## Background
A pet-goods brand sells to cat and small-dog owners through pet-shop chains, which review its range and prices every year. It wants a self-righting laser toy that drops dry food when the pet paws at it, for pets left alone indoors. The maker is a plastics moulder with a small assembly line.

## Goals
- A red dot wanders up and down as it circles the toy, one turn in 1.5 to 3 s, and shows in a lit room.
- The toy holds one cup of kibble (240 ml, 120 g, pieces of 10 to 12 mm) and lets out a few pieces at a nudge, never a stream.
- The owner can reduce or stop the flow with the toy closed.
- It rights itself from a 40° lean, and stands within 10° of upright wherever the food lies.
- It plays for 13 h on a charge, charges by USB-C, and sleeps after 30 s untouched.
- Charging, switching and changing the light pattern need no opening.

## Constraints
- 30,000 a year.
- It fits a carton of 210 x 210 x 160 mm and weighs at most 650 g empty.
- Laser light that leaves the toy stays within Class 1 of IEC 60825-1.
- It carries a paw's 50 N down on its top. A paw dragging its rim with 20 N must not open it.
- Anything that a pet can grip stays on at a 50 N pull.
- Indoor floors. Loose parts that hold food come out without tools and can be rinsed; food and crumbs stay away from the electrics.
- The maker's large moulds open in one straight pull, without side cores. Its assemblers don't solder.

---

## What a paw and a cup of food ask

Three loads shape the toy: 50 N down on its top, 20 N along its rim, and 120 g of food that may lie to one side. The last one sets the weight low down. The dot needs little power, but its drive must turn without end and survive rocking.

| Question | Chosen | Rejected, and why |
|---|---|---|
| Body | round-bottomed bowl under a wider dome | a full ball: its outlets turn upside down and empty it |
| Where the dot falls | on a translucent dome, from inside | on the floor: a beam leaves at eye height |
| Aiming | fixed laser, turning mirror | turning laser: endless rotation needs slip rings |
| Rise and fall | cam under the mirror's holder | second motor: it would ride on the turntable with its wires |
| Dropping food | rocking, past a narrow outlet | driven gate: puts a motor beside parts that get rinsed |

## Standing up again

The bowl is a sphere of 90 mm radius. The dome is 190 across, and its rim, 58 mm up, meets the floor at a 45° lean. The outlets start 45° up from the bowl's lowest point, so the rolling surface is unbroken until then.

The toy weighs about 560 g, with its centre an estimated 46 mm up. At 20° it rights itself with 0.56 x 9.81 x 0.044 x sin 20° = 0.08 N m.

A full cup heaped 30 mm off the axis tips it with 0.035 N m and leaves it about 7° off upright. Without the 188 g iron ballast the centre rises to about 65 mm and the lean to 13°, which fails the brief. The iron disc, 60 across, lies on hot melt in a pocket. A welded cap presses it down through a foam ring that takes up the casting's scatter.

## Letting out a few pieces

A lift-out dish forms the food chamber. Its floor is level in the middle, 25 mm up, and rises at 7° toward the outlets, so food doesn't run out by itself. Each outlet is about 20 mm wide at its waist, under two pieces of 12 mm side by side. Kibble should bridge there at rest and fall when rocked.

The dish also serves as the shutter. A turn of 20° moves its gates 22 mm at the outlets' lips (63 mm radius), past the waist. It has five clicks and a thumb tab in the rear outlet. Between floor and deck the bowl's curve encloses about 420 ml; the chutes and sloping floor take some 50, so a cup fits.

## Steering a dot without moving a wire

The laser sits under the gear housing and shines up through a 3 mm bore in the output shaft. A mirror on the turntable throws the beam 50 to 95° from upright, which puts the dot 25 to 64° from the dome's pole. At both ends of the tilt a full 3 mm beam stays on the 10 mm mirror.

The cam has three waves. With an odd number, the wall is at its lowest opposite the toe just when the beam dips below level. With an even number, a crest would stand in the beam.

**Sweep**
- The motor runs at 3,200 rpm. Wheels of 48, 42, 36 and 30 teeth on 12-tooth pinions give 4 x 3.5 x 3 x 2.5 = 105:1, so 30 rpm, or 2 s a turn. Three stages of 4:1 would take 1.2 s, which is too fast.
- Torque available is 0.3 mN m x 105 x 0.65 = 20 mN m. The cam needs about 1.
- At 20 mN m the output gear's teeth carry 20 / 12 = 1.7 N, light work for module 0.5 and a 3 mm face: about 4 MPa at the root, where its acetal and the mating pinion's nylon bear some 20 or more.
- The shaft runs in the acetal housing, the table's nylon hub in the acetal lid.

**Tilt**
- No motor. A 0.3 mm wire spring gives about 0.8 mN m, or 0.06 N at the toe.

The table meets no stop, so the controller can reverse it at random without a position sensor.

## Keeping food below and electrics above

The deck is closed and flat over the food, and carries drive, board and cell. The board lies face down at the back. Its USB-C socket, button and power switch look down through the deck's flange, outside the bowl and under the dome's overhang. The bowl's rim dips by 3 mm there to pass beneath them.

Three lugs on the bowl turn in above three ledges of the deck. A springy finger clicks in behind each lug, and 25° of turn frees the head.

## Pieces for straight-pull moulds

At 30,000 a year nearly everything is injection moulded.

| Pieces | Material | Process | What it asks of the shape |
|---|---|---|---|
| Bowl, deck, ballast cap, cell cover | ABS | moulded | outlets widen up to the rim; ledge tops are formed through windows in the flange |
| Dome | ABS, opal MABS grade | moulded, polished | parted at its widest line |
| Chamber insert | PP | moulded | chute steps reached from below |
| Gear housing, gear lid, pinion, output and second gears | acetal | moulded | core pins set the centres |
| First and third gears, table, mirror holder | PA6 | moulded | one small side pin, for the table's pivot holes |
| Ballast | cast iron | sand cast, painted | flat top, loose fit |
| Output shaft | C10C steel | cold headed, drilled, grooved | stepped round with flats |
| Motor strap | DX51D steel | stamped | flat |
| Follower spring | spring steel | wire formed | two straight legs |
| Button cap; port plug | silicone; TPU | moulded | no side cores; the plug's barb strips out |
| Pads; board | foam; FR4 | die cut; etched | flat |

Motor, laser, mirror, 1,200 mAh cell, pins, E-clip, 15 tapping screws, switches and connectors are bought.

## Leads and assembly

The cell's three wires run round the gear housing, woven through two sets of pegs. Motor and laser have a pair each. All arrive with keyed plugs of three different sizes, and none crosses a moving joint.

1. Bed the ballast, add its pad, weld the cap and drop in the dish.
2. Press pins and laser into the housing, strap the motor under it on a foam pad, fit gears and shaft, and screw on the lid.
3. Build mirror, holder and spring into the table, set it on the shaft and push in the E-clip.
4. Fit port plug, button cap, board, drive and cell to the deck. Plug in the leads and test.
5. Screw on the dome from below and lock the head on the bowl.

Three screws release the dome for service. The cell sits under its own two-screw cover.

## Check against the brief

| Target | Verdict |
|---|---|
| 210 x 210 x 160 mm | met: 190 x 190 x 143 |
| 650 g | met by estimate: 560 g |
| One cup | met: about 370 ml of room |
| A few pieces at a nudge | to be tested; rough kibble may bridge until knocked harder, and the waist must then widen |
| Flow set while closed | met: five clicks, open to shut |
| Rights from 40° | to be tested; the rim touches at 45° |
| Within 10° of upright | about 7° by estimate; to be tested |
| 1.5 to 3 s a turn | met: 2 s |
| Dot in a lit room | to be tested; 0.39 mW through a 55 % dome will look weak in daylight; if it doesn't show, the dome must pass more light |
| Class 1 | met by the module's rating: 0.39 x 0.55 = 0.21 mW leaves the dome, where Class 1 allows 0.39 mW; to be certified |
| 13 h | to be tested: 4.44 Wh / 0.32 W = 13.9 h leaves 6 % for ageing and cut-off. A cell aged by the usual 20 % gives 11 h, so it must grow to over 1,400 mAh or the draw must fall |
| Sleep after 30 s | to be tested; a vibration switch wakes it, and the motor's hum may reach it: a pad damps the strap's side, but the motor's face sits hard on the housing. If hum keeps it awake, the controller must pause the motor to listen |
| USB-C and controls while closed | met: all three face down through the flange, outside the bowl |
| 50 N on top | met by calculation: 17 N at each dome screw, 4 mm outside the bowl's rim, bends a 10 mm width of the 2 mm flange to 10 MPa, and ABS yields near 40; the dome's top gives 0.43 x 50 x 95 / (2,200 x 1.8²) = 0.3 mm |
| 20 N along the rim | to be tested. The free toy's spin puts an estimated 0.6 to 0.8 N m through the detents; with the bowl held still, they see 20 x 0.095 = 1.9 N m. Fingers 1.5 mm thick would let go at about 1.1 N m, so they are 2 mm thick and should hold 1.1 x (2 / 1.5)³ = 2.6 N m. The owner then needs 2.6 / 0.095 = 27 N at the rim to open it. Each finger strains by 1.5 x 2 x 0.55 / 9.8² = 1.7 % as the lug passes, close to the 2 % or so at which ABS yields. Snaps opened at every refill should stay near 60 % of that, so the fingers must become longer and thicker in proportion. Both their wear and their hold, which shifts with friction, have to be tested |
| 50 N on grippable parts | to be tested for the port plug: its pull tab sees 12 MPa, and its barb may draw through and leave a part to swallow; it then needs a wider head, which must still strip from its mould and push through the deck. Not met by the dish's thumb tab, only 2.8 x 2.6 mm, which will bend or break if hooked at its tip, 5 mm beyond the chute wall that backs it: 50 x 5 x 6 / (2.8 x 2.6²) = 79 MPa, where polypropylene yields near 30. It must be shorter and much thicker, which may cost the rear outlet some width, yet clear that outlet's edges through its 20° of travel. The silicone button cap, 2.6 mm proud on a 1.15 mm lip, and the switch knob, 3.8 mm proud, have to be pulled too; one that comes off must be made shorter or held by a wider lip |
| Rinsing | met for the dish; to be tested for the bowl, whose weld must keep water off the iron; the head is unsealed and may only be wiped |
| Crumbs away from electrics | to be tested; the deck is closed over the food, but the switch's slot and the ledge windows in its flange aren't sealed; should crumbs enter, the slot needs a wiper and the windows covers |
| 30,000 a year, straight pull, no soldering on the line | met; the board comes soldered |

One question stays open. Turned right over, the toy rests on the dome, whose centre of curvature lies within about 2 mm of the centre of mass. It then rights itself weakly, or not at all. The brief asks only for righting from 40°; if the buyer also wants it from there, the dome must be taller or the ballast heavier.

The model below still has the old thumb tab, barb and fingers. I won't release it until the tab and fingers are redrawn, the plug, button cap and knob have held 50 N and the fingers have held 1.9 N m.

design.py (build123d, millimetres) builds the pieces and their assembly, and ends with product, the parts list, where each made piece names the folder of its shop programs. Its other words: bodies: what moves as one, the first standing still; joins: how the copies of a body hold; joints: a tree, each at 0 in the pose drawn; after: joints that move first; holds_by: the pair that keeps a setting, or hand, or load; stops: copies that meet at the end of a range; couples: gears, screws, belts and cables; followers: pushed along until they touch; rocks: how it rocks; springs: their two ends; cables: drawn only; order: each copy with the way it comes from, and how far; show: about six seconds of the product at work; comes_out: pulls right out; spins: how it spins; limbs: a latch, tab or flap that bends as part of its piece; carries: the load of its use; yearly: how many are made in a year; spec: the ratings, loads, sizes and flows of such a product; turn: leaves its place by turning; drives: what moves each axis; tools: tool points with their payload. Part 1 of 2:

FILE: design.py
"""Laser treat tumbler: a weighted bowl of kibble under a translucent dome, on which a laser and a turning mirror draw a wandering dot.

Bowl, dome and the mouldings between them are drawn about the toy's upright axis, with heights from the floor.
"""

from math import acos, asin, atan, cos, degrees, pi, radians, sin, sqrt, tan

from build123d import *


# Moulding and fastening
WALL, THIN_WALL, RIB, ROOT_ROUND = 2.0, 1.6, 1.1, 0.5
DRAFT, RIB_DRAFT = 1.0, 0.6
TAPER, RIB_TAPER = tan(radians(DRAFT)), tan(radians(RIB_DRAFT))
RUNNING, PRESS, GLUE_GAP = 0.2, 0.02, 0.1  # on the diameter, in moulded bores
SCREW_D, SCREW_L, BOARD_SCREW_L = 2.2, 9.5, 6.5  # ST2.2 tapping screws
BOSS_D, PILOT_D, CLEAR_D = 4.8, 1.7, 2.6
PAD_W, PAD_ROUND, PAD_T, PAD_SQUEEZE = 20, 2, 3, 0.32  # soft foam
PAD_GAP = PAD_T * (1 - PAD_SQUEEZE)

# Dome
DOME_D, DOME_H, RIM_Z = 190, 85, 58
DOME_WALL, RIM_ROUND = 1.8, 0.8
DOME_R = (DOME_D**2 / 4 + DOME_H**2) / (2 * DOME_H)
DOME_CENTRE = RIM_Z + DOME_H - DOME_R
DOME_SCREW_R, DOME_SCREW_AT, DOME_BOSS_D = 89.5, 25, 4.4  # just behind the bayonet's end walls, out of the lugs' way
TAB_AT, TAB_IN, TAB_OUT = 90, 87, 90

# Bowl
BOWL_R = 90
BOWL_TOP, RIM_DIP_Z, RIM_DIP_HALF = 62, 59, 49  # the rim dips beside each outlet, to pass under the controls
OUTLETS, OUTLET_HEADING = 3, 225
OUTLET_LATITUDE = 57  # of the outlet's middle, up from the bowl's pole
OUTLET_EDGE = [(0, -19), (4.2, -18.1), (7.5, -15.4), (9.5, -10), (10.6, -2.3), (12.2, 3.4), (14.8, 8.3), (18.6, 12.1), (26, 16.2), (38, 20)]  # half width, rise

# Bayonet
LUG_AT, LUG_ARC, LUG_R, LUG_T, LUG_RAMP = 60, 18, 90.2, 2.0, 2.5
BAYONET_PLAY, UNLOCK_TURN = 0.3, 25
LEDGE_AT, LEDGE_T, LEDGE_IN, LEDGE_OUT, LEDGE_WALL_R = 10, 2.0, 85.9, 90.6, 91.9  # the thickness sets how hard the detents hold
LEDGE_TOP = BOWL_TOP - LUG_T - BAYONET_PLAY
DETENT_ARC, DETENT_TIP, DETENT_BITE, DETENT_LEAD, DETENT_FLANK = 6, 1.6, 0.55, 35, 50
LEDGE_STARTS = [LEDGE_AT - LUG_ARC / 2 + k * 120 for k in range(3)]
HEAD_HEADING = OUTLET_HEADING + LUG_AT - LEDGE_AT

# Ballast, its pad and its cap
BALLAST_D, BALLAST_TOP, BALLAST_ROUND = 60, 14, 2
BALLAST_PAD_D, BALLAST_PAD_BORE, BALLAST_PAD_T = 56, 40, 6
POCKET_IN, POCKET_OUT = 30.8, 32.1
POCKET_TOP = BALLAST_TOP + BALLAST_PAD_T * (1 - PAD_SQUEEZE)
CAP_R, CAP_SPIGOT, WELD_RIDGE = 33, 3, 0.3

# Chamber insert
INSERT_WALL, INSERT_PLAY = 1.4, 0.4
INSERT_R = BOWL_R - WALL - INSERT_PLAY
FLOOR_Z, FLOOR_R, FLOOR_SLOPE = 25, 35, 7  # level in the middle, and rising from there to the outlets' lips
MOUTH_HALF, THROAT_HALF, GATE_HALF, CHUTE_FLARE = 14.8, 12.4, 11.3, 1  # the chute narrows in two steps, to a gate that is wider than the outlet's waist
CHUTE_X, CHUTE_Z = 60, 40  # where those half widths hold
STEP_R, STEP_CENTRE = 86.5, 98  # the curve of the outer step
GATE_X, KNEE_Z, STEP_SLOPE = 49, 35, 46  # the inner step stands upright behind the gate, and slopes from its knee

# The insert turns in the bowl as a shutter
SHUT_TURN, CLICKS = 20, 5
KEY_AT, KEY_T, KEY_L, KEY_TOP = 30, 1.2, 19, 16.5
SKIRT_IN, SKIRT_END, SKIRT_FLARE = CAP_R + 0.15, 12, 2
PAWL_AT, PAWL_R, PAWL_W, PAWL_T, PAWL_END, PAWL_BITE = 60, 40, 7, 1.3, 13.3, 0.45  # three pawls hold about 0.4 Nm, 5 N at the thumb tab
RACK_R, RACK_TOP, RACK_DEPTH, RACK_FLANK = 38.9, 15, 0.65, 35
THUMB_Y, THUMB_W, THUMB_H, THUMB_X = -13.7, 2.8, 2.6, 82

# Deck
DECK_Z = 53.5
DECK_TOP, FLANGE_TOP = DECK_Z + WALL, BOWL_TOP + WALL
FLANGE_R = sqrt((DOME_R - DOME_WALL) ** 2 - (FLANGE_TOP - DOME_CENTRE) ** 2) - 0.3
INSERT_TOP = DECK_Z - INSERT_PLAY
CLIP_R, CLIP_AT, CLIP_H = 54, (58, 122), 6  # three pegs each, through which the cell's lead is woven
CLIP_PEG_D, CLIP_PITCH, CLIP_STAGGER = 2, 5, 0.9

# Gear housing and lid, high enough for the motor to hang clear of a flat deck
HOUSING_Z, HOUSING_R, LID_Z, LID_R = 73, 34.5, 84, 36.8
HOUSING_FLOOR, LID_TOP = HOUSING_Z + WALL, LID_Z + WALL
TONGUE_R, TONGUE, TONGUE_PLAY = 35.1, 0.9, 0.15
LID_SCREW_R, LID_SCREW_AT = 31.8, 30
LEG_R, LEG_AT, LEG_D, LEG_BORE, LEG_Z, COLLAR_H = 42.5, 70, 8, 5, 67, 1.2

# Gear train
MODULE, PRESSURE_ANGLE, SHIFT, BACKLASH = 0.5, 20, 0.3, 0.1
PINION_TEETH, WHEEL_TEETH = 12, (48, 42, 36, 30)  # from the output back to the motor
STAGE_HEADINGS = (270, 200, 125, 90)
FACE, LEVEL_GAP, WEB_T, GEAR_RIM = 3, 0.5, 1.6, 1.4
LOW_Z = HOUSING_FLOOR + 1.5
HIGH_Z = LOW_Z + FACE + LEVEL_GAP
GEARS_TOP = HIGH_Z + FACE
PIN_D, PIN_L, PIN_Z, PIN_BOSS_D, END_FLOAT = 2, 11, HOUSING_Z + 0.7, 4.4, 0.2

# Motor and strap
MOTOR_D, MOTOR_L, MOTOR_SHAFT_D, MOTOR_SHAFT_L, MOTOR_TAG_Y = 24.4, 12.3, 2, 6.5, 2
MOTOR_HOLE_R, MOTOR_HOLE_D, PIP_D, PIP_H = 8, 1.32, 1.1, 1  # the RF-300's face holes are tapped M1.7 x 0.35: this is their minor diameter
MOTOR_BACK = HOUSING_Z - MOTOR_L
CUP_H, POST_Y, STRAP_W, STRAP_T = 5, 17.5, 7, 0.76
POST_END = MOTOR_BACK - PAD_GAP
POST_STEP = POST_END + SCREW_L  # where the post's two core pins meet

# The laser stands still under the housing and shines up through the output shaft
LASER_D, LASER_L, LASER_GRIP, BEAM_WAY_D = 6, 9, 6, 3
CRUSH_RIBS, CRUSH_D, CRUSH = 6, 0.8, 0.16  # on the diameter: more than barrel and seat scatter
LASER_Z = HOUSING_Z - LASER_L

# Table and output shaft
TABLE_R, TABLE_Z, TABLE_HUB_D = 13.5, LID_TOP + 1, 9
TABLE_TOP = TABLE_Z + THIN_WALL
SHAFT_Z, SHAFT_TOP, SHAFT_D, JOURNAL_D, SHAFT_FLATS = HOUSING_Z + 1.5, TABLE_TOP + 2.2, 6, 5, 4.8
SHAFT_COLLAR_D, SHAFT_COLLAR_T = 7.4, 1.2
CLIP_D, CLIP_T, GROOVE_D, GROOVE_W = 11, 0.7, 5, 0.75
GROOVE_Z = TABLE_TOP + END_FLOAT

# Mirror, holder and cam
PIVOT_R, PIVOT_Z, PIVOT_L, CHEEK_IN, CHEEK_W, HOLDER_HUB_D = 5.5, 95, 18, 7.2, 6, 4.2
MIRROR_L, MIRROR_W, MIRROR_T, MIRROR_FROM, MIRROR_OFF = 10, 6, 1.1, 0.6, 3.4  # its lower end and its face, from the pivot
TILT_MIN, TILT_MAX, TOE_ARM, TOE_R = 50, 95, 14, 1.5  # the beam, from upright; the mirror leans half as far
TILT_MID, TILT_SWING = (TILT_MAX + TILT_MIN) / 2, (TILT_MAX - TILT_MIN) / 2
CAM_R, CAM_T, CAM_WAVES = 19.4, 1.6, 3
COIL_R, COIL_WIRE, COIL_PITCH, COIL_TURNS, COIL_Y, COIL_PRELOAD = 2.5, 0.3, 0.4, 5, 6.7, 45
REAR_LEG, FRONT_LEG, PEG_X, PEG_D = 7, 9, 7, 1.6
LEG_NOTCH_W, LEG_NOTCH_H, LEG_NOTCH_OFF = 1.1, 1, 0.25

DOT_HEADING, DOT_TILT = 235, 78
DOT_SWEEP, DOT_ROCK = DOT_HEADING + 180 - HEAD_HEADING, (DOT_TILT - TILT_MID) / 2
CAM_PHASE = DOT_SWEEP - degrees(asin((DOT_TILT - TILT_MID) / TILT_SWING)) / CAM_WAVES

# Board and cell; the controls look down through the flange, outside the bowl and under the dome's rim
BOARD_X, BOARD_BACK, BOARD_L, BOARD_EDGE_R, BOARD_T, BOARD_ROUND = -66, 15, 58, 90.2, 1.6, 2
BOARD_SCREWS, BOARD_RESTS = [(7, -11), (7, 11)], [(-12, -26), (-12, 26)]
CONTROL_R, USB_AT, BUTTON_AT, SWITCH_AT = 86.5, -12, 0, 12
USB_W, USB_T, USB_H, USB_MOUTH, USB_TONGUE, USB_LEG_X = 8.94, 3.16, 6.5, (8.34, 2.56), (6.69, 0.7), 4.3  # USB Type-C receptacle
USB_OPENING, USB_SUNK = (9.2, 3.5), 0.4
BOARD_Z = BOWL_TOP + USB_SUNK + USB_H
FLAP_L, FLAP_W, FLAP_T, ANCHOR_X, ANCHOR_D, PULL_L, PULL_W, PULL_DROP = 11, 6, 1.4, -10.5, 3.2, 4, 3.4, 2.2
TETHER_W, BARB_TIP_D, BARB_H, BARB_LEAD = 4.4, 2.2, 2.6, 24
SWITCH_SIZE, SWITCH_PITCH, SWITCH_LEG_X, KNOB, KNOB_H, SWITCH_THROW = (8.6, 4.4, 4.7), 2, 4.1, 2, 6, 2
TACT_W, TACT_H, KEY_D, KEY_FLANGE_D, KEY_PLAY, KEY_Z = 5.2, 1.5, 6, 8.6, 0.1, RIM_DIP_Z + 0.4
HEADERS = {  # JST PH and ZH: place on the board, turn, ways, pitch, housing width and height
    "cell": ((-8, 20.5), 0, 3, 2, 4.5, 6),
    "motor": ((-11, -3), 90, 2, 2, 4.5, 6),
    "laser": ((-11, 7), 90, 2, 1.5, 3.5, 4.5),
}
SENSOR_AT, SENSOR_D, SENSOR_L, SENSOR_PITCH = (0.5, 24.5), 4.6, 11.5, 2
HEADER_WALL, HEADER_FLOOR, HEADER_PIN, PLUG_PROUD = 0.5, 1.5, 0.5, 2
CELL_W, CELL_L, CELL_T, CELL_X = 30, 42, 10, 53
CELL_LEAD_X = CELL_X - 9
CRADLE_PLAY, CRADLE_H, COVER_SCREW_Y, COVER_W, COVER_RIB_H = 0.4, 7, 26.6, 24, 4
COVER_Z = DECK_TOP + CELL_T + PAD_GAP

# Leads
LASER_WIRE, POWER_WIRE = 0.5, 0.9

ON_BASE = (Align.CENTER, Align.CENTER, Align.MIN)


def polar(radius, angle):
    return radius * cos(radians(angle)), radius * sin(radians(angle))


def axles():
    """Output shaft, the three gear pins and the motor, each a centre distance from the one before."""
    places = [(0, 0)]
    for teeth, heading in zip(WHEEL_TEETH, STAGE_HEADINGS):
        dx, dy = polar(MODULE * (teeth + PINION_TEETH) / 2, heading)
        places.append((places[-1][0] + dx, places[-1][1] + dy))
    return places


AXLES = axles()
MOTOR_X, MOTOR_Y = AXLES[-1]


def thirds(first):
    return [first + k * 120 for k in range(3)]


def bowl_r(radius, z):
    """How far from the axis a sphere about the bowl's centre is at height z."""
    return sqrt(radius**2 - (BOWL_R - z) ** 2)


def bowl_z(radius, r):
    return BOWL_R - sqrt(radius**2 - r**2)


def turned(points, start=0, arc=360, mode=Mode.ADD):
    """An (r, z) outline revolved about the upright axis, through arc from the heading start."""
    with BuildSketch(Plane.XZ.rotated((0, 0, start))) as section:
        Polygon(*points, align=None)
    return revolve(section.sketch, Axis.Z, arc, mode=mode)


def stud(d, root, tip, x=0, y=0, draft=DRAFT, mode=Mode.ADD):
    """A round boss or core pin between two heights, d across at its tip and wider toward its root."""
    height = abs(tip - root)
    with Locations(Pos(x, y, root) * Rot(0 if tip > root else 180, 0, 0)):
        if draft:
            Cone(d / 2 + height * tan(radians(draft)), d / 2, height, align=ON_BASE, mode=mode)
        else:
            Cylinder(d / 2, height, align=ON_BASE, mode=mode)


def bore(d, mouth, end, x=0, y=0, lead_in=0.3, draft=0):
    """A hole from the height of its mouth to that of its end, with a lead-in."""
    stud(d, mouth, end, x, y, draft, Mode.SUBTRACT)
    if lead_in:
        stud(d, mouth, mouth + (lead_in if end > mouth else -lead_in), x, y, 45, Mode.SUBTRACT)


def pilot(mouth, end, x, y):
    """The cored hole in which a tapping screw forms its thread."""
    bore(PILOT_D - 2 * (abs(end - mouth) - 3) * RIB_TAPER, mouth, end, x, y, lead_in=0, draft=RIB_DRAFT)
    stud(PILOT_D - 0.2, mouth, mouth + (0.4 if end > mouth else -0.4), x, y, 45, Mode.SUBTRACT)


def rib(length, thick, root, tip, place=Location(), draft=RIB_DRAFT, mode=Mode.ADD):
    """A drafted rib along the x of place, thick at its root."""
    with BuildSketch(Plane(place * Pos(0, 0, root) * Rot(0 if tip > root else 180, 0, 0))) as foot:
        Rectangle(length, thick)
    return extrude(foot.sketch, abs(tip - root), taper=draft, mode=mode)


def level(builder, z):
    """The level faces at that height, the largest last."""
    return builder.faces().filter_by(Plane.XY).filter_by_position(Axis.Z, z - 0.01, z + 0.01).sort_by(SortBy.AREA)


def radial(heading, r, side=0):
    return Rot(0, 0, heading) * Pos(r, side)


def on_flange(control):
    """Where a control passes through the deck's flange, with x along the rim."""
    return radial(180 - control, CONTROL_R) * Rot(0, 0, 90)


def on_board(control):
    """The same place on the board, which lies face down."""
    return Pos(BOARD_X, 0) * radial(control, CONTROL_R) * Rot(0, 0, 90)


def bowl_ball(radius, top, bottom=None):
    """The part of a sphere about the bowl's centre that lies between two heights."""
    with BuildPart() as ball:
        with Locations((0, 0, BOWL_R)):
            Sphere(radius)
        split(bisect_by=Plane.XY.offset(top), keep=Keep.BOTTOM)
        if bottom is not None:
            split(bisect_by=Plane.XY.offset(bottom), keep=Keep.TOP)
    return ball.part


# ---------------------------------------------------------------- bowl


def make_bowl():
    inside = BOWL_R - WALL
    face_on = Plane(origin=(0, 0, BOWL_R), x_dir=(0, 1, 0), z_dir=(sin(radians(OUTLET_LATITUDE)), 0, -cos(radians(OUTLET_LATITUDE))))
    with BuildPart() as outlet:
        with BuildSketch(face_on.offset(BOWL_R * 2 / 3)):
            with BuildLine():
                edge = Spline([(-w, h) for w, h in OUTLET_EDGE[:0:-1]] + OUTLET_EDGE)
                Polyline(edge @ 1, edge @ 1 + (0, 10), edge @ 0 + (0, 10), edge @ 0)
            make_face()
        extrude(amount=BOWL_R / 2, dir=face_on.z_dir)
        with BuildSketch(Plane.YZ.offset(BOWL_R / 2)):
            Polygon((-RIM_DIP_HALF, RIM_DIP_Z), (RIM_DIP_HALF, RIM_DIP_Z), (RIM_DIP_HALF + 4, BOWL_TOP + 1), (-RIM_DIP_HALF - 4, BOWL_TOP + 1), align=None)
        extrude(amount=BOWL_R / 2)
    with BuildPart() as bowl:
        add(bowl_ball(BOWL_R, BOWL_TOP))
        add(bowl_ball(inside, BOWL_TOP + 1), mode=Mode.SUBTRACT)
        with PolarLocations(0, OUTLETS):
            add(outlet.part, mode=Mode.SUBTRACT)
        # Ballast pocket
        foot = bowl_z(inside, POCKET_IN) - 0.5
        lean = (POCKET_TOP - foot) * RIB_TAPER
        turned([(POCKET_IN, foot), (POCKET_OUT, foot), (POCKET_OUT - lean, POCKET_TOP), (POCKET_IN + lean, POCKET_TOP)])
        fillet(bowl.edges(Select.NEW).filter_by(GeomType.CIRCLE), ROOT_ROUND)
        # Ribs that buttress the pocket, carry the insert and end its turn, and the racks in which its pawls click
        with BuildPart(mode=Mode.PRIVATE) as keys:
            for heading in thirds(KEY_AT):
                rib(KEY_L, KEY_T, foot, KEY_TOP, radial(heading, POCKET_IN + 0.5 + KEY_L / 2))
            with BuildSketch(Plane.XY.offset(foot)):
                with PolarLocations(0, 3, PAWL_AT):
                    Polygon(*rack_outline(), align=None)
            extrude(amount=RACK_TOP - foot, taper=RIB_DRAFT)
            add(bowl_ball(inside + WALL / 2, BOWL_TOP), mode=Mode.INTERSECT)
        add(keys.part)
        # Bayonet lugs, each with a ramp that draws the head down
        root, under = bowl_r(inside, BOWL_TOP) + 0.6, BOWL_TOP - LUG_T
        with BuildPart(mode=Mode.PRIVATE) as lug:
            turned([(root, under), (LUG_R - 0.4, under), (LUG_R, under + 0.4), (LUG_R, BOWL_TOP), (root, BOWL_TOP)], -LUG_ARC, LUG_ARC)
            with BuildSketch(Plane.YZ):
                Polygon((-LUG_RAMP, under), (0, under), (0, under + LUG_T / 2), align=None)
            extrude(amount=DOME_R, mode=Mode.SUBTRACT)
        with PolarLocations(0, 3, LUG_AT + LUG_ARC / 2):
            add(lug.part)
    return bowl.part


def rack_outline():
    """A curved wall with a notch for each setting of the shutter."""
    step, root = SHUT_TURN / CLICKS, RACK_R - RACK_DEPTH
    flank = degrees(RACK_DEPTH / tan(radians(RACK_FLANK)) / RACK_R)
    ends = (-step * 0.7, SHUT_TURN + step * 0.7)
    notches = [polar(r, k * step + side * flank) for k in range(CLICKS + 1) for r, side in ((RACK_R, -1), (root, 0), (RACK_R, 1))]
    back = [polar(root - RIB, a) for a in (ends[1], *(k * step for k in range(CLICKS, -1, -1)), ends[0])]
    return [polar(RACK_R, ends[0]), *notches, polar(RACK_R, ends[1]), *back]


def make_ballast():
    """Seats itself in the bowl's curve, on a bed of adhesive that fills the casting's roughness."""
    inside, rim = BOWL_R - WALL, BALLAST_D / 2
    foot = rim - 0.25
    with BuildPart() as ballast:
        with BuildSketch(Plane.XZ) as section:
            with BuildLine():
                RadiusArc((0, WALL), (foot, bowl_z(inside, foot)), -inside)
                Polyline((foot, bowl_z(inside, foot)), (rim, BALLAST_TOP), (0, BALLAST_TOP), (0, WALL))
            make_face()
            fillet(section.vertices().sort_by(Axis.X)[-2:], BALLAST_ROUND)
        revolve(axis=Axis.Z)
    return ballast.part


def make_ballast_cap():
    """Its flat underside bears on the whole of the pad, and its rim is the pivot of the insert."""
    spigot, spigot_end, top = POCKET_IN, POCKET_TOP - CAP_SPIGOT, POCKET_TOP + WALL
    weld = (POCKET_IN + POCKET_OUT) / 2
    with BuildPart() as cap:
        turned([(0, top), (CAP_R - 0.5, top), (CAP_R, top - 0.5), (CAP_R, POCKET_TOP),
                (weld + WELD_RIDGE, POCKET_TOP), (weld, POCKET_TOP - WELD_RIDGE), (weld - WELD_RIDGE, POCKET_TOP), (spigot, POCKET_TOP),
                (spigot - 0.05, spigot_end + 0.4), (spigot - 0.35, spigot_end), (spigot - 1.2, spigot_end), (spigot - 1.3, POCKET_TOP), (0, POCKET_TOP)])
        fillet(level(cap, POCKET_TOP)[-1].edges(), ROOT_ROUND)
    return cap.part


def make_ballast_pad():
    """Thick enough to take up a sand casting's scatter; its 1200 mm2 press with 60 N, over 30 times the ballast's weight."""
    with BuildPart() as pad:
        with BuildSketch():
            Circle(BALLAST_PAD_D / 2)
            Circle(BALLAST_PAD_BORE / 2, mode=Mode.SUBTRACT)
        extrude(amount=BALLAST_PAD_T)
    return pad.part


def make_foam_pad():
    with BuildPart() as pad:
        with BuildSketch():
            RectangleRounded(PAD_W, PAD_W, PAD_ROUND)
        extrude(amount=PAD_T)
    return pad.part


def chute_wedge(half, draft=DRAFT):
    """A slab on the outlet's axis that flares outward, and narrows upward by draft."""
    def width(x):
        return half + (x - CHUTE_X) * tan(radians(CHUTE_FLARE)) + CHUTE_Z * tan(radians(draft))

    with BuildPart() as wedge:
        with BuildSketch():
            Polygon((20, -width(20)), (DOME_R, -width(DOME_R)), (DOME_R, width(DOME_R)), (20, width(20)), align=None)
        extrude(amount=BOWL_TOP, taper=draft)
    return wedge.part


def within(solid, outline):
    """What lies of a solid within an (x, z) outline."""
    with BuildPart() as cut:
        with BuildSketch(Plane.XZ):
            Polygon(*outline, align=None)
        extrude(amount=BOWL_R / 2, both=True)
        add(solid, mode=Mode.INTERSECT)
    return cut.part


def above_floor(below=0):
    """All that lies above the insert's floor, and down to that far below it."""
    middle = FLOOR_Z - below
    with BuildPart() as space:
        turned([(0, middle), (FLOOR_R, middle), (DOME_R, middle + (DOME_R - FLOOR_R) * tan(radians(FLOOR_SLOPE))), (DOME_R, FLANGE_TOP), (0, FLANGE_TOP)])
    return space.part


def chute_recess(grow):
    """The stepped recess behind an outlet. Grown by a wall, it is the bulge that the food meets."""
    back, knee = GATE_X + INSERT_WALL - grow, KNEE_Z + grow * tan(radians(45 - STEP_SLOPE / 2))
    outline = [(back - (knee - BALLAST_TOP) * TAPER, BALLAST_TOP), (BOWL_R, BALLAST_TOP), (BOWL_R, RIM_Z), (back + (RIM_Z - knee) / tan(radians(STEP_SLOPE)), RIM_Z), (back, knee)]
    with BuildPart() as recess:
        add(within(chute_wedge(MOUTH_HALF + grow), outline))
        with Locations(Pos(0, 0, STEP_CENTRE) * Rot(90, 0, 0)):
            Cylinder(STEP_R - grow, BOWL_R, mode=Mode.SUBTRACT)
        add(within(chute_wedge(THROAT_HALF + grow), outline))
    return recess.part


def chute_channel(below):
    """The way from the gate to the outlet, down to that far below the floor."""
    with BuildPart() as channel:
        add(within(chute_wedge(GATE_HALF, -2), [(GATE_X - 2, BALLAST_TOP), (BOWL_R, BALLAST_TOP), (BOWL_R, RIM_Z), (GATE_X - 2, RIM_Z)]))
        add(above_floor(below), mode=Mode.INTERSECT)
    return channel.part


def chute_coring():
    """What is open from below, beside the chute's floor and under it."""
    with BuildPart() as coring:
        add(chute_recess(0))
        add(chute_channel(INSERT_WALL), mode=Mode.SUBTRACT)
    return coring.part


def insert_skirt():
    """Turns on the ballast cap. Its three notches take the bowl's ribs; turned wrongly, it stands on them."""
    root = FLOOR_Z - INSERT_WALL / 2
    lean, outside = (root - SKIRT_END) * RIB_TAPER, SKIRT_IN + INSERT_WALL
    with BuildPart() as notch:
        with BuildSketch(Plane.XY.offset(SKIRT_END)):
            Polygon(polar(POCKET_IN, 0), polar(PAWL_R, 0), polar(PAWL_R, -SHUT_TURN), polar(POCKET_IN, -SHUT_TURN), align=None)
        extrude(amount=KEY_TOP - SKIRT_END, dir=(0, 0, 1))
        half, flare = KEY_T / 2 - (KEY_TOP - bowl_z(BOWL_R - WALL, POCKET_IN)) * RIB_TAPER, SKIRT_END + SKIRT_FLARE
        for heading, side in ((0, 1), (-SHUT_TURN, -1)):
            with BuildSketch(Plane.YZ.rotated((0, 0, heading)).offset(POCKET_IN)):
                Polygon((-side, SKIRT_END), (side * (half + SKIRT_FLARE), SKIRT_END), (side * (half + 0.05), flare), (side * half, KEY_TOP), (-side, KEY_TOP), align=None)
            extrude(amount=PAWL_R - POCKET_IN, dir=(*polar(1, heading), 0))
    with BuildPart() as skirt:
        turned([(SKIRT_IN, root), (SKIRT_IN + lean, SKIRT_END + 0.4), (SKIRT_IN + lean + 0.4, SKIRT_END), (outside - lean, SKIRT_END), (outside, root)])
        with PolarLocations(0, 3, KEY_AT):
            add(notch.part, mode=Mode.SUBTRACT)
    return skirt.part


def insert_pawl():
    """A blade that hangs from the floor, with a ridge that lies in the bowl's rack."""
    root, inner = FLOOR_Z - INSERT_WALL / 4, PAWL_R - PAWL_T / 2
    nose = RACK_R - PAWL_BITE - (root - RACK_TOP) * RIB_TAPER
    base = 0.1 + (inner - nose) / tan(radians(RACK_FLANK + 15))
    with BuildPart() as pawl:
        with BuildSketch(Plane.XY.offset(root)):
            Polygon((nose, 0.1), (nose, -0.1), (inner, -base), (inner, -PAWL_W / 2), (inner + PAWL_T, -PAWL_W / 2),
                    (inner + PAWL_T, PAWL_W / 2), (inner, PAWL_W / 2), (inner, base), align=None)
        extrude(amount=PAWL_END - root, taper=RIB_DRAFT)
    return pawl.part


def make_chamber_insert():
    """The dark dish that holds the food, with a stepped chute behind each outlet. It turns to narrow or shut them, and lifts out for washing."""
    with BuildPart() as chute:
        add(chute_recess(INSERT_WALL))
        # Cheeks of the gate
        add(within(chute_wedge(GATE_HALF + INSERT_WALL + 0.2), [(GATE_X + 0.5, KNEE_Z - 2), (BOWL_R, KNEE_Z - 2), (BOWL_R, RIM_Z), (GATE_X + 1.5, RIM_Z)]))
    with BuildPart() as room:
        add(bowl_ball(INSERT_R - INSERT_WALL, BOWL_TOP))
        add(above_floor(), mode=Mode.INTERSECT)
        with PolarLocations(0, OUTLETS):
            add(chute.part, mode=Mode.SUBTRACT)
    with BuildPart() as insert:
        add(bowl_ball(INSERT_R, INSERT_TOP))
        add(above_floor(INSERT_WALL), mode=Mode.INTERSECT)
        add(room.part, mode=Mode.SUBTRACT)
        channel, coring, pawl = chute_channel(0), chute_coring(), insert_pawl()
        with PolarLocations(0, OUTLETS):
            add(channel, mode=Mode.SUBTRACT)
            add(coring, mode=Mode.SUBTRACT)
        add(insert_skirt())
        with PolarLocations(0, 3, PAWL_AT):
            add(pawl)
        # Thumb tab, which travels across the top of the rear outlet, from one edge of it to the other
        root = sqrt(STEP_R**2 - (STEP_CENTRE - INSERT_TOP + THUMB_H) ** 2) + 0.5
        with BuildSketch(Plane.XY.offset(INSERT_TOP).rotated((0, 0, -120))):
            with Locations(((root + THUMB_X) / 2, THUMB_Y)):
                RectangleRounded(THUMB_X - root, THUMB_W, 0.8)
        extrude(amount=-THUMB_H, taper=DRAFT)
    return insert.part


# ---------------------------------------------------------------- head


def dome_ball(radius, bottom):
    with BuildPart() as ball:
        with Locations((0, 0, DOME_CENTRE)):
            Sphere(radius)
        split(bisect_by=Plane.XY.offset(bottom), keep=Keep.TOP)
    return ball.part


def make_dome():
    with BuildPart() as dome:
        add(dome_ball(DOME_R, RIM_Z))
        add(dome_ball(DOME_R - DOME_WALL, RIM_Z - 1), mode=Mode.SUBTRACT)
        fillet(dome.faces().sort_by(Axis.Z)[0].outer_wire().edges(), RIM_ROUND)
        # Screw bosses and locating tabs, all below the dot's path
        with BuildPart(mode=Mode.PRIVATE) as fittings:
            with BuildSketch(Plane.XY.offset(FLANGE_TOP)):
                with PolarLocations(DOME_SCREW_R + DOME_BOSS_D, 3, DOME_SCREW_AT):
                    SlotCenterToCenter(2 * DOME_BOSS_D, DOME_BOSS_D)
            extrude(amount=25, taper=-RIB_DRAFT)
            for heading in thirds(TAB_AT):
                rib(12, RIB + 0.5, FLANGE_TOP + 24, FLANGE_TOP, radial(heading, TAB_IN + 5))
                rib(TAB_OUT - TAB_IN, RIB - 0.05, FLANGE_TOP, BOWL_TOP + 0.2, radial(heading, (TAB_IN + TAB_OUT) / 2), draft=3)
            for heading in thirds(DOME_SCREW_AT):
                pilot(FLANGE_TOP, FLANGE_TOP + 18, *polar(DOME_SCREW_R, heading))
            add(dome_ball(DOME_R - DOME_WALL / 2, RIM_Z), mode=Mode.INTERSECT)
        add(fittings.part)
    return dome.part


def ledge_windows():
    """The openings in the flange through which the ledges' tops are moulded."""
    lean = (FLANGE_TOP - LEDGE_TOP) * 3 * TAPER
    with BuildPart() as windows:
        for start in LEDGE_STARTS:
            turned([(LEDGE_IN, LEDGE_TOP), (LEDGE_OUT, LEDGE_TOP), (LEDGE_OUT + 0.05, FLANGE_TOP), (LEDGE_IN - lean, FLANGE_TOP)], start - DETENT_TIP, LUG_ARC + DETENT_TIP)
    return windows.part


def make_deck():
    """Closes the dome and carries drive, board and cell. Over the food it is flat and closed; only its lower edge shows, in the outlets."""
    seat, ledge_bottom = BOWL_R - WALL - BAYONET_PLAY, LEDGE_TOP - LEDGE_T
    with BuildPart() as deck:
        stud(2 * FLANGE_R, BOWL_TOP, FLANGE_TOP)
        add(bowl_ball(seat, BOWL_TOP, DECK_Z))
        add(bowl_ball(seat - WALL, FLANGE_TOP + 1, DECK_TOP), mode=Mode.SUBTRACT)
        fillet(deck.faces().sort_by(Axis.Z)[0].edges(), 1)
        # Bayonet ledges with their outer and end walls
        outer = [(LEDGE_WALL_R - 0.1, ledge_bottom), (LEDGE_WALL_R, BOWL_TOP)]
        for start in LEDGE_STARTS:
            turned([(LEDGE_IN, ledge_bottom), *outer, (LEDGE_IN, BOWL_TOP)], start + DETENT_ARC, LUG_ARC - DETENT_ARC + 1.2)
        add(ledge_windows(), mode=Mode.SUBTRACT)
        # Each ledge begins as a springy finger, whose ridge rises behind the lug
        height = BAYONET_PLAY + DETENT_BITE
        crest = -0.1 - DETENT_BITE / tan(radians(DETENT_FLANK))
        ridge = [(crest - 0.3 - height / tan(radians(DETENT_LEAD)), 0), (crest + height / tan(radians(DETENT_FLANK)), 0), (crest, height), (crest - 0.3, height)]
        for start in LEDGE_STARTS:
            turned([(LEDGE_IN, ledge_bottom), (LEDGE_OUT, ledge_bottom), (LEDGE_OUT, LEDGE_TOP), (LEDGE_IN, LEDGE_TOP)], start - DETENT_TIP, DETENT_TIP + DETENT_ARC)
            with BuildSketch(Plane(radial(start, LEDGE_IN + 0.4) * Pos(0, 0, LEDGE_TOP) * Plane.YZ.location)):
                Polygon(*ridge, align=None)
            extrude(amount=LEDGE_OUT - LEDGE_IN - 0.8)
        # Cell cradle, open where the leads leave
        with BuildPart():
            with BuildSketch(Plane.XY.offset(DECK_TOP)):
                with Locations((CELL_X, 0)):
                    RectangleRounded(CELL_W + 2 * (CRADLE_PLAY + 1.3), CELL_L + 2 * (CRADLE_PLAY + 1.3), 2.3)
            extrude(amount=CRADLE_H, taper=RIB_DRAFT)
            with BuildSketch(Plane.XY.offset(DECK_TOP)):
                with Locations((CELL_X, 0)):
                    RectangleRounded(CELL_W + 2 * CRADLE_PLAY, CELL_L + 2 * CRADLE_PLAY, 1)
            extrude(amount=CRADLE_H, taper=-RIB_DRAFT, mode=Mode.SUBTRACT)
            rib(7, 6, DECK_TOP + CRADLE_H, DECK_TOP, Pos(CELL_LEAD_X, CELL_L / 2), draft=2, mode=Mode.SUBTRACT)
        # Bosses for drive, board and cell cover, with gussets
        for heading in thirds(LEG_AT):
            rib(RIB, 2 * BOSS_D, DECK_TOP, LEG_Z - 4, Pos(polar(LEG_R, heading)))
        for side in (-1, 1):
            rib(RIB, 3.6, DECK_TOP, DECK_TOP + CRADLE_H - 1, Pos(CELL_X, side * (COVER_SCREW_Y - 3)))
        for x, y in BOARD_SCREWS:
            rib(RIB + 0.1, 2 * BOSS_D, DECK_TOP, BOARD_Z - 4, Pos(BOARD_X - x, y))
        bosses = [(*polar(LEG_R, heading), LEG_Z) for heading in thirds(LEG_AT)]
        bosses += [(BOARD_X - x, y, BOARD_Z) for x, y in BOARD_SCREWS] + [(CELL_X, side * COVER_SCREW_Y, COVER_Z) for side in (-1, 1)]
        for x, y, top in bosses:
            stud(BOSS_D, DECK_TOP, top, x, y, RIB_DRAFT)
        # Rests under the board's inner edge, which take the push on its controls
        for x, y in BOARD_RESTS:
            rib(4, RIB + 0.2, DECK_TOP, BOARD_Z, Pos(BOARD_X - x, y))
        # Two ribs that keep the laser against the shoulder of its seat, with its lead between them
        for side in (-1, 1):
            rib(RIB + 0.1, LASER_D, DECK_TOP, LASER_Z, Pos(side * (LASER_D - RIB) / 2, 0))
        # Pegs for the cell's lead
        for heading in CLIP_AT:
            for k in (-1, 0, 1):
                peg = radial(heading, CLIP_R + (-1) ** k * CLIP_STAGGER, k * CLIP_PITCH).position
                stud(CLIP_PEG_D, DECK_TOP, DECK_TOP + CLIP_H, peg.X, peg.Y, RIB_DRAFT)
        fillet(level(deck, DECK_TOP).edges(), ROOT_ROUND)
        for x, y, top in bosses:
            pilot(top, max(DECK_TOP, top - SCREW_L - WALL), x, y)
        # Holes in the flange for the dome's screws and tabs, and for socket, button and switch
        with BuildSketch(Plane.XY.offset(BOWL_TOP)):
            with PolarLocations(DOME_SCREW_R, 3, DOME_SCREW_AT):
                Circle(CLEAR_D / 2)
            with PolarLocations((TAB_IN + TAB_OUT) / 2, 3, TAB_AT):
                Rectangle(TAB_OUT - TAB_IN + 0.6, RIB + 0.2)
            with Locations(on_flange(USB_AT)):
                SlotOverall(*USB_OPENING)
                with Locations((ANCHOR_X, 0)):
                    Circle(ANCHOR_D / 2)
            with Locations(on_flange(BUTTON_AT)):
                Circle(KEY_D / 2 + 0.15)
            with Locations(on_flange(SWITCH_AT)):
                RectangleRounded(KNOB + SWITCH_THROW + 0.8, KNOB + 0.6, 0.4)
        extrude(amount=WALL, mode=Mode.SUBTRACT)
    return deck.part


def make_cell_cover():
    with BuildPart() as cover:
        with BuildSketch():
            RectangleRounded(COVER_W, CELL_L - 10, 4)
            SlotCenterToCenter(2 * COVER_SCREW_Y, 2 * BOSS_D + 0.4, rotation=90)
            with Locations((0, COVER_SCREW_Y), (0, -COVER_SCREW_Y)):
                Circle(CLEAR_D / 2, mode=Mode.SUBTRACT)
        extrude(amount=THIN_WALL)
        for side in (-1, 1):
            rib(RIB + 0.1, 2 * COVER_SCREW_Y, THIN_WALL, THIN_WALL + COVER_RIB_H, Pos(side * (BOSS_D - 1), 0))
    return cover.part


def make_button_cap():
    """Translucent, so that the charge lamp beside the switch shines through it."""
    key, pip = FLANGE_TOP - KEY_Z, BOARD_Z - TACT_H - KEY_PLAY - FLANGE_TOP
    with BuildPart() as cap:
        turned([(0, -key), (KEY_D / 2, -key), (KEY_D / 2, 0), (KEY_FLANGE_D / 2, 0), (KEY_FLANGE_D / 2, 1), (1.6, 1), (1.2, pip), (0, pip)])
        fillet(cap.faces().sort_by(Axis.Z)[0].edges(), 0.8)
    return cap.part


def make_port_plug():
    """Its nose fills the USB Type-C mouth, and a tab stands off for a fingertip. It is TPU of 90 Shore A, to help strap and barb keep it on the deck when a pet pulls; whether they hold 50 N is to be tested."""
    edge = FLAP_L / 2
    with BuildPart() as plug:
        with BuildSketch():
            RectangleRounded(FLAP_L, FLAP_W, 1.2)
            with Locations((ANCHOR_X / 2, 0)):
                SlotCenterToCenter(-ANCHOR_X, TETHER_W)
        extrude(amount=-FLAP_T)
        with BuildSketch(Plane.XZ):
            Polygon((edge, 0), (edge, -FLAP_T), (edge + PULL_L, -PULL_DROP - FLAP_T), (edge + PULL_L, -PULL_DROP), align=None)
        extrude(amount=PULL_W / 2, both=True)
        with BuildSketch():
            SlotOverall(USB_MOUTH[0] + 0.1, USB_MOUTH[1] + 0.1)
            SlotOverall(USB_TONGUE[0] + 0.5, USB_TONGUE[1] + 0.6, mode=Mode.SUBTRACT)
        extrude(amount=USB_SUNK + 2.5)
        stud(ANCHOR_D, 0, WALL, ANCHOR_X, 0, draft=0)
        stud(BARB_TIP_D, WALL, WALL + BARB_H, ANCHOR_X, 0, draft=BARB_LEAD)
    return plug.part


# ---------------------------------------------------------------- drive


def make_gear_housing():
    outside = HOUSING_R + THIN_WALL
    lean = (LID_Z - HOUSING_Z) * TAPER
    with BuildPart() as housing:
        turned([(0, HOUSING_Z), (outside - lean, HOUSING_Z), (outside + 0.1, LID_Z), (TONGUE_R + TONGUE / 2, LID_Z), (TONGUE_R + TONGUE / 2, LID_Z + TONGUE),
                (TONGUE_R - TONGUE / 2, LID_Z + TONGUE), (TONGUE_R - TONGUE / 2, LID_Z), (HOUSING_R - 0.2, LID_Z), (HOUSING_R - 0.2 - lean, HOUSING_FLOOR), (0, HOUSING_FLOOR)])
        fillet(housing.edges().filter_by(GeomType.CIRCLE).filter_by_position(Axis.Z, HOUSING_Z, HOUSING_FLOOR), 0.8)
        # Bosses for the lid, joined fully to the wall
        with BuildPart():
            with BuildSketch(Plane.XY.offset(HOUSING_FLOOR)):
                with PolarLocations(LID_SCREW_R + BOSS_D / 2, 3, LID_SCREW_AT):
                    SlotCenterToCenter(BOSS_D, BOSS_D)
            extrude(amount=LID_Z - HOUSING_FLOOR, taper=RIB_DRAFT)
            stud(2 * TONGUE_R, HOUSING_FLOOR, LID_Z, draft=0, mode=Mode.INTERSECT)
        for heading in thirds(LID_SCREW_AT):
            pilot(LID_Z, HOUSING_FLOOR, *polar(LID_SCREW_R, heading))
        # Hollow legs, tied to the wall, whose collars drop over the deck's bosses
        with BuildSketch(Plane.XY.offset(LID_Z - WALL)):
            with PolarLocations(LEG_R - LEG_D / 2, 3, LEG_AT):
                Rectangle(LEG_D, LEG_D - 1)
            Circle(TONGUE_R, mode=Mode.SUBTRACT)
        extrude(amount=WALL)
        for heading in thirds(LEG_AT):
            x, y = polar(LEG_R, heading)
            rib(LEG_R - TONGUE_R, RIB + 0.2, LID_Z - WALL, HOUSING_FLOOR, radial(heading, (LEG_R + TONGUE_R) / 2))
            stud(LEG_D, LID_Z, LEG_Z - COLLAR_H, x, y)
            bore(LEG_BORE, LID_Z, LEG_Z + WALL, x, y, draft=DRAFT)
            bore(BOSS_D + 0.5, LEG_Z - COLLAR_H, LEG_Z, x, y)
            bore(CLEAR_D, LEG_Z + WALL, LEG_Z, x, y, lead_in=0)
        # Seats of the gear pins and the output shaft
        for x, y in AXLES[1:-1]:
            stud(PIN_BOSS_D, HOUSING_FLOOR, LOW_Z - END_FLOAT, x, y)
            bore(PIN_D - PRESS, LOW_Z - END_FLOAT, PIN_Z, x, y)
        thrust = HIGH_Z - SHAFT_COLLAR_T - END_FLOAT
        stud(SHAFT_COLLAR_D - 0.1, HOUSING_FLOOR, thrust)
        bore(JOURNAL_D + RUNNING, thrust, SHAFT_Z - 0.3)
        fillet(level(housing, HOUSING_FLOOR)[-1].inner_wires().edges(), ROOT_ROUND)
        # Motor cup, two pips against turning, and posts for the strap
        stud(MOTOR_D + 2.7, HOUSING_Z, HOUSING_Z - CUP_H, MOTOR_X, MOTOR_Y, RIB_DRAFT)
        for side in (-1, 1):
            rib(RIB, 3, HOUSING_Z, HOUSING_Z - CUP_H + 0.5, Pos(MOTOR_X, MOTOR_Y + side * (POST_Y - 3.2)))
            stud(BOSS_D, HOUSING_Z, POST_END, MOTOR_X, MOTOR_Y + side * POST_Y, RIB_DRAFT)
            pilot(POST_END, POST_STEP, MOTOR_X, MOTOR_Y + side * POST_Y)
            bore(SCREW_D, HOUSING_FLOOR, POST_STEP, MOTOR_X, MOTOR_Y + side * POST_Y, lead_in=0, draft=RIB_DRAFT)
        # Seat with crush ribs for a 6 mm laser module, in line with the output shaft
        stud(LASER_D + 2.6, HOUSING_Z, HOUSING_Z - LASER_GRIP, draft=RIB_DRAFT)
        fillet(level(housing, HOUSING_Z)[-1].inner_wires().edges(), ROOT_ROUND)
        bore(LASER_D + RUNNING, HOUSING_Z - LASER_GRIP, HOUSING_Z)
        with PolarLocations((LASER_D - CRUSH + CRUSH_D) / 2, CRUSH_RIBS):
            stud(CRUSH_D, HOUSING_Z, HOUSING_Z - LASER_GRIP + 1, draft=0)
            stud(CRUSH_D / 2, HOUSING_Z - LASER_GRIP + 1, HOUSING_Z - LASER_GRIP + 0.45, draft=19)
        bore(BEAM_WAY_D, HOUSING_Z, SHAFT_Z, lead_in=0)
        bore(MOTOR_D + 0.2, HOUSING_Z - CUP_H, HOUSING_Z, MOTOR_X, MOTOR_Y, draft=RIB_DRAFT)
        for side in (-1, 1):
            stud(PIP_D, HOUSING_Z, HOUSING_Z - PIP_H, MOTOR_X, MOTOR_Y + side * MOTOR_HOLE_R, draft=3)
        bore(2 * tip_r(PINION_TEETH) + 0.6, HOUSING_Z, HOUSING_FLOOR, MOTOR_X, MOTOR_Y, lead_in=0)
    return housing.part


def toe_height(angle):
    """Height of the middle of the holder's toe when the table stands at that heading."""
    return PIVOT_Z + TOE_ARM * sin(radians(TILT_SWING / 2 * sin(radians(CAM_WAVES * (angle - CAM_PHASE)))))


def cam_point(angle):
    """Heading and height of the point at which the toe touches the cam."""
    slope = atan((toe_height(angle + 0.5) - toe_height(angle - 0.5)) / (CAM_R * radians(1)))
    return angle + degrees(TOE_R * sin(slope) / CAM_R), toe_height(angle) - TOE_R * cos(slope)


def cam_wave():
    """One wave of the cam wall, from valley to valley."""
    foot, period = LID_TOP - 0.5, 360 // CAM_WAVES
    with BuildPart() as wave:
        for angle in range(0, period + 1, 4):
            heading, top = cam_point(CAM_PHASE - period / 4 + angle)
            root = CAM_T / 2 + (top - foot) * RIB_TAPER
            with BuildSketch(Plane.XZ.rotated((0, 0, heading))):
                Polygon((CAM_R - root, foot), (CAM_R + root, foot), (CAM_R + CAM_T / 2, top), (CAM_R - CAM_T / 2, top), align=None)
        loft()
    return wave.part


def make_gear_lid():
    groove, thrust, hub = TONGUE / 2 + TONGUE_PLAY, GEARS_TOP + END_FLOAT, TABLE_HUB_D / 2
    with BuildPart() as lid:
        turned([(0, thrust), (hub + 1.3, thrust), (hub + 1.8, LID_Z), (TONGUE_R - groove, LID_Z), (TONGUE_R - groove, LID_Z + TONGUE + 0.1),
                (TONGUE_R + groove, LID_Z + TONGUE + 0.1), (TONGUE_R + groove, LID_Z), (LID_R, LID_Z), (LID_R, LID_TOP - 0.4), (LID_R - 0.4, LID_TOP), (0, LID_TOP)])
        bore(TABLE_HUB_D + RUNNING, LID_TOP, thrust)
        # Blind seats that steady the gear pins and keep them in
        for x, y in AXLES[1:-1]:
            stud(PIN_BOSS_D, LID_Z, thrust, x, y)
            bore(PIN_D + 0.1, thrust, PIN_Z + PIN_L + 0.5, x, y)
        for heading in thirds(LID_SCREW_AT):
            bore(CLEAR_D, LID_TOP, LID_Z, *polar(LID_SCREW_R, heading), lead_in=0)
        # The wavy cam wall, a closed ring
        wave = cam_wave()
        with PolarLocations(0, CAM_WAVES):
            add(wave)
    return lid.part


def make_motor_strap():
    """Presses the motor home through a foam pad, which also damps its hum on that side; its face sits hard on the housing, so some may still reach the vibration switch."""
    with BuildPart() as strap:
        with BuildSketch():
            SlotCenterToCenter(2 * POST_Y, STRAP_W, rotation=90)
            with Locations((0, POST_Y), (0, -POST_Y)):
                Circle(CLEAR_D / 2, mode=Mode.SUBTRACT)
        extrude(amount=STRAP_T)
    return strap.part


def profile_shift(teeth):
    return SHIFT if teeth == PINION_TEETH else -SHIFT


def tip_r(teeth):
    return MODULE * (teeth / 2 + 1 + profile_shift(teeth))


def root_r(teeth):
    return MODULE * (teeth / 2 - 1.25 + profile_shift(teeth))


def gear_outline(teeth):
    """Involute teeth, the first on +x."""
    pressure = radians(PRESSURE_ANGLE)
    base = MODULE * teeth / 2 * cos(pressure)
    thickness = MODULE * (pi / 2 + 2 * profile_shift(teeth) * tan(pressure)) - BACKLASH / 2

    def half(r):
        roll = acos(min(base / r, 1))
        return degrees(thickness / (MODULE * teeth) + tan(pressure) - pressure - tan(roll) + roll)

    root, tip, pitch = root_r(teeth), tip_r(teeth), 360 / teeth
    radii = [root, *(base + (tip - base) * f for f in (0.1, 0.3, 0.55, 0.8, 1))]
    with BuildSketch() as outline:
        with BuildLine():
            for middle in (k * pitch for k in range(teeth)):
                rising = Spline([polar(r, middle - half(r)) for r in radii])
                falling = Spline([polar(r, middle + half(r)) for r in radii[::-1]])
                ThreePointArc(rising @ 1, polar(tip, middle), falling @ 0)
                ThreePointArc(falling @ 1, polar(root, middle + pitch / 2), polar(root, middle + pitch - half(root)))
        make_face()
    return outline.sketch


def wheel(teeth, hub_r):
    """A toothed wheel with its web in the middle."""
    extrude(gear_outline(teeth), FACE, dir=(0, 0, 1))
    rim, depth = root_r(teeth) - GEAR_RIM, (FACE - WEB_T) / 2
    for face, floor in ((0, depth), (FACE, FACE - depth)):
        with BuildSketch(Plane.XZ) as recess:
            Polygon((hub_r, face), (rim, face), (rim - 0.2, floor), (hub_r + 0.2, floor), align=None)
            fillet(recess.vertices().filter_by_position(Axis.Y, floor - 0.1, floor + 0.1), ROOT_ROUND)
        revolve(recess.sketch, Axis.Z, mode=Mode.SUBTRACT)


def cluster_gear(teeth):
    length = GEARS_TOP - LOW_Z
    with BuildPart() as gear:
        wheel(teeth, tip_r(PINION_TEETH) + 0.2)
        extrude(Pos(0, 0, FACE) * gear_outline(PINION_TEETH), length - FACE, dir=(0, 0, 1))
        bore(PIN_D + RUNNING, length, 0)
    return gear.part


def make_first_gear():
    return cluster_gear(WHEEL_TEETH[3])


def make_second_gear():
    return cluster_gear(WHEEL_TEETH[2])


def make_third_gear():
    return cluster_gear(WHEEL_TEETH[1])


def make_motor_pinion():
    with BuildPart() as pinion:
        extrude(gear_outline(PINION_TEETH), FACE + LEVEL_GAP, dir=(0, 0, 1))
        bore(MOTOR_SHAFT_D - PRESS, 0, FACE + LEVEL_GAP)
    return pinion.part


def flats(play):
    """The section of the output shaft between its flats."""
    with BuildSketch() as section:
        Circle((SHAFT_D + play) / 2)
        Rectangle(SHAFT_FLATS + play, 2 * SHAFT_D, mode=Mode.INTERSECT)
    return section.sketch


def make_output_gear():
    with BuildPart() as gear:
        wheel(WHEEL_TEETH[0], TABLE_HUB_D / 2 + 1.3)
        extrude(flats(RUNNING / 2), FACE, mode=Mode.SUBTRACT)
    return gear.part


def shaft_outline():
    """The output shaft as it is headed, from its journal up."""
    collar, top = HIGH_Z - SHAFT_Z, SHAFT_TOP - SHAFT_Z
    under, journal, rim, shank = collar - SHAFT_COLLAR_T, JOURNAL_D / 2, SHAFT_COLLAR_D / 2, SHAFT_D / 2
    return [(0, 0), (journal - 0.3, 0), (journal, 0.3), (journal, under - 0.2), (journal + 0.2, under), (rim - 0.2, under), (rim, under + 0.2), (rim, collar - 0.2),
            (rim - 0.2, collar), (shank, collar), (shank, top - 0.3), (shank - 0.3, top), (0, top)]

def make_output_shaft():
    """Hollow, for the beam."""
    top, groove = SHAFT_TOP - SHAFT_Z, GROOVE_Z - SHAFT_Z
    with BuildPart() as shaft:
        turned(shaft_outline())
        with Locations((0, 0, HIGH_Z - SHAFT_Z)), GridLocations(SHAFT_FLATS + SHAFT_D, 0, 2, 1):
            Box(SHAFT_D, SHAFT_D, top, align=ON_BASE, mode=Mode.SUBTRACT)
        # Groove for a DIN 6799 clip
        turned([(GROOVE_D / 2, groove), (SHAFT_D, groove), (SHAFT_D, groove + GROOVE_W), (GROOVE_D / 2, groove + GROOVE_W)], mode=Mode.SUBTRACT)
        bore(BEAM_WAY_D, top, 0, lead_in=0)
    return shaft.part


def pivot_bore(d):
    with Locations(Pos(PIVOT_R, 0, PIVOT_Z) * Rot(90, 0, 0)):
        Cylinder(d / 2, 2 * PIVOT_L, mode=Mode.SUBTRACT)


def make_table():
    """Turns without end. Its hub is the upper journal, and stands on the output gear."""
    hub, cheek_t = TABLE_HUB_D / 2, PIVOT_L / 2 - CHEEK_IN
    with BuildPart() as table:
        turned([(0, GEARS_TOP), (hub - 0.3, GEARS_TOP), (hub, GEARS_TOP + 0.3), (hub, TABLE_Z - 0.5), (hub + 0.5, TABLE_Z), (TABLE_R, TABLE_Z), (TABLE_R, TABLE_TOP), (0, TABLE_TOP)])
        extrude(Pos(0, 0, GEARS_TOP) * flats(RUNNING / 2), TABLE_TOP - GEARS_TOP, mode=Mode.SUBTRACT)
        # Cheeks for the pivot pin
        with BuildPart() as cheeks:
            for side in (-1, 1):
                rib(CHEEK_W, cheek_t, TABLE_TOP, PIVOT_Z + CHEEK_W / 2, Pos(PIVOT_R, side * (CHEEK_IN + cheek_t / 2)))
            fillet(cheeks.edges().filter_by(Axis.Y).group_by(Axis.Z)[-1], CHEEK_W / 2 - 0.4)
            pivot_bore(PIN_D - PRESS)
        # Post with a notch that seats the follower spring's rear leg
        post, seat = Pos(PIVOT_R - REAR_LEG + 1.2, COIL_Y + 0.6), PIVOT_Z - COIL_R - COIL_WIRE / 2
        rib(THIN_WALL, 3, TABLE_TOP, seat + LEG_NOTCH_H, post)
        rib(2 * THIN_WALL, LEG_NOTCH_W, seat + LEG_NOTCH_H, seat, post * Pos(0, -LEG_NOTCH_OFF), draft=DRAFT, mode=Mode.SUBTRACT)
    return table.part


def make_mirror_holder():
    """Drawn about its pivot, in the middle of its swing, with the toe on x."""
    reach, seat = CHEEK_IN - 0.15, MIRROR_T - MIRROR_OFF
    low, high = MIRROR_FROM - GLUE_GAP, MIRROR_FROM + MIRROR_L + GLUE_GAP
    peg_z = -(COIL_R + (COIL_WIRE + PEG_D) / 2)
    with BuildPart() as holder:
        with Locations(Rot(90, 0, 0), Rot(-90, 0, 0)):
            Cone(HOLDER_HUB_D / 2 + reach * RIB_TAPER, HOLDER_HUB_D / 2, reach, align=ON_BASE)
        # Back plate, with a ledge at each end of the mirror
        with BuildSketch(Plane.XZ):
            with Locations(Rot(0, 0, TILT_MID / 2)):
                Polygon((seat - 0.8, low - 1), (seat + THIN_WALL, low - 1), (seat + THIN_WALL, high + 1), (seat - 0.8, high + 1),
                        (seat - 0.8, high), (seat, high), (seat, low), (seat - 0.8, low), align=None)
        extrude(amount=MIRROR_W / 2, both=True)
        # Arm, with the toe that rides on the cam and the peg that the spring presses on
        with BuildSketch(Plane.XZ):
            Polygon((0, -1.6), (PEG_X - 1.2, peg_z - 1), (PEG_X + 1.2, peg_z - 1), (PEG_X + 3, -0.5), (TOE_ARM, -0.5), (TOE_ARM, 1), (0, 1.6), align=None)
        extrude(amount=THIN_WALL / 2, both=True)
        with Locations(Pos(TOE_ARM, 0, 0) * Rot(90, 0, 0)):
            Sphere(TOE_R)
        with Locations(Pos(PEG_X, 0, peg_z) * Rot(-90, 0, 0)):
            Cylinder(PEG_D / 2, COIL_Y, align=ON_BASE)
        with Locations(Rot(90, 0, 0)):
            Cylinder((PIN_D + RUNNING) / 2, PIVOT_L, mode=Mode.SUBTRACT)
    return holder.part


COIL_ANGLE = 360 * COIL_TURNS + DOT_ROCK


def spring_path():
    """Rear leg, coil about z and front leg of the follower spring."""
    with BuildLine() as path:
        coil = Helix(COIL_PITCH, COIL_PITCH * COIL_ANGLE / 360, COIL_R)
        Line(coil @ 0 - (0, REAR_LEG), coil @ 0)
        Line(coil @ 1, coil @ 1 + polar(FRONT_LEG, COIL_ANGLE + 90))
    return path.wire()


def make_follower_spring():
    path = spring_path()
    with BuildPart() as spring:
        with BuildSketch(Plane(path @ 0, z_dir=path % 0)):
            Circle(COIL_WIRE / 2)
        sweep(path=path)
    return spring.part


# ---------------------------------------------------------------- board


def header_pins(ways, pitch):
    return [((k - (ways - 1) / 2) * pitch, 0) for k in range(ways)]


SWITCH_PINS = [(k * SWITCH_PITCH, 0) for k in (-1, 0, 1)]


def board_outline():
    """Its outer edge follows the dome."""
    with BuildSketch() as outline:
        with Locations((BOARD_X, 0)):
            Circle(BOARD_EDGE_R)
        with Locations((-BOARD_BACK, 0)):
            Rectangle(BOARD_EDGE_R, BOARD_L, align=(Align.MIN, Align.CENTER), mode=Mode.INTERSECT)
        fillet(outline.vertices().filter_by(lambda corner: abs(corner.Y) > 1), BOARD_ROUND)
    return outline.sketch


def make_board():
    with BuildPart() as board:
        with BuildSketch():
            add(board_outline())
            with Locations(BOARD_SCREWS):
                Circle(CLEAR_D / 2, mode=Mode.SUBTRACT)
            for place, turn, ways, pitch, *_ in HEADERS.values():
                with Locations(Pos(place) * Rot(0, 0, turn)), Locations(header_pins(ways, pitch)):
                    Circle(0.375, mode=Mode.SUBTRACT)
            with Locations(on_board(SWITCH_AT)):
                with Locations(SWITCH_PINS):
                    Circle(0.4, mode=Mode.SUBTRACT)
                with GridLocations(2 * SWITCH_LEG_X, 0, 2, 1):
                    Circle(0.75, mode=Mode.SUBTRACT)
            with Locations(SENSOR_AT), GridLocations(SENSOR_PITCH, 0, 2, 1):
                Circle(0.4, mode=Mode.SUBTRACT)
            with Locations(on_board(USB_AT)), GridLocations(2 * USB_LEG_X, 0, 2, 1):
                Circle(0.6, mode=Mode.SUBTRACT)
        extrude(amount=BOARD_T)
    return board.part


# ---------------------------------------------------------------- bought parts


def make_tapping_screw(length):
    head_d, head_h, point = 4.2, 1.8, 1.76
    with BuildPart() as screw:
        turned([(0, -length), (0.2, -length), (SCREW_D / 2, point - length), (SCREW_D / 2, 0), (head_d / 2, 0), (head_d / 2, head_h / 2), (head_d / 3, head_h), (0, head_h)])
        with Locations((0, 0, head_h)), PolarLocations(0, 2, angular_range=180):
            Box(head_d / 2, 0.5, head_h, mode=Mode.SUBTRACT)
    return screw.part


def make_pin(length):
    with BuildPart() as pin:
        Cylinder(PIN_D / 2, length, align=ON_BASE)
        chamfer(pin.edges().filter_by(GeomType.CIRCLE), 0.2)
    return pin.part


def make_e_clip():
    with BuildPart() as clip:
        with BuildSketch():
            Circle(CLIP_D / 2)
            Circle(GROOVE_D / 2, mode=Mode.SUBTRACT)
            with Locations((CLIP_D / 2, 0)):
                Rectangle(CLIP_D, 0.85 * GROOVE_D, mode=Mode.SUBTRACT)
        extrude(amount=CLIP_T)
    return clip.part
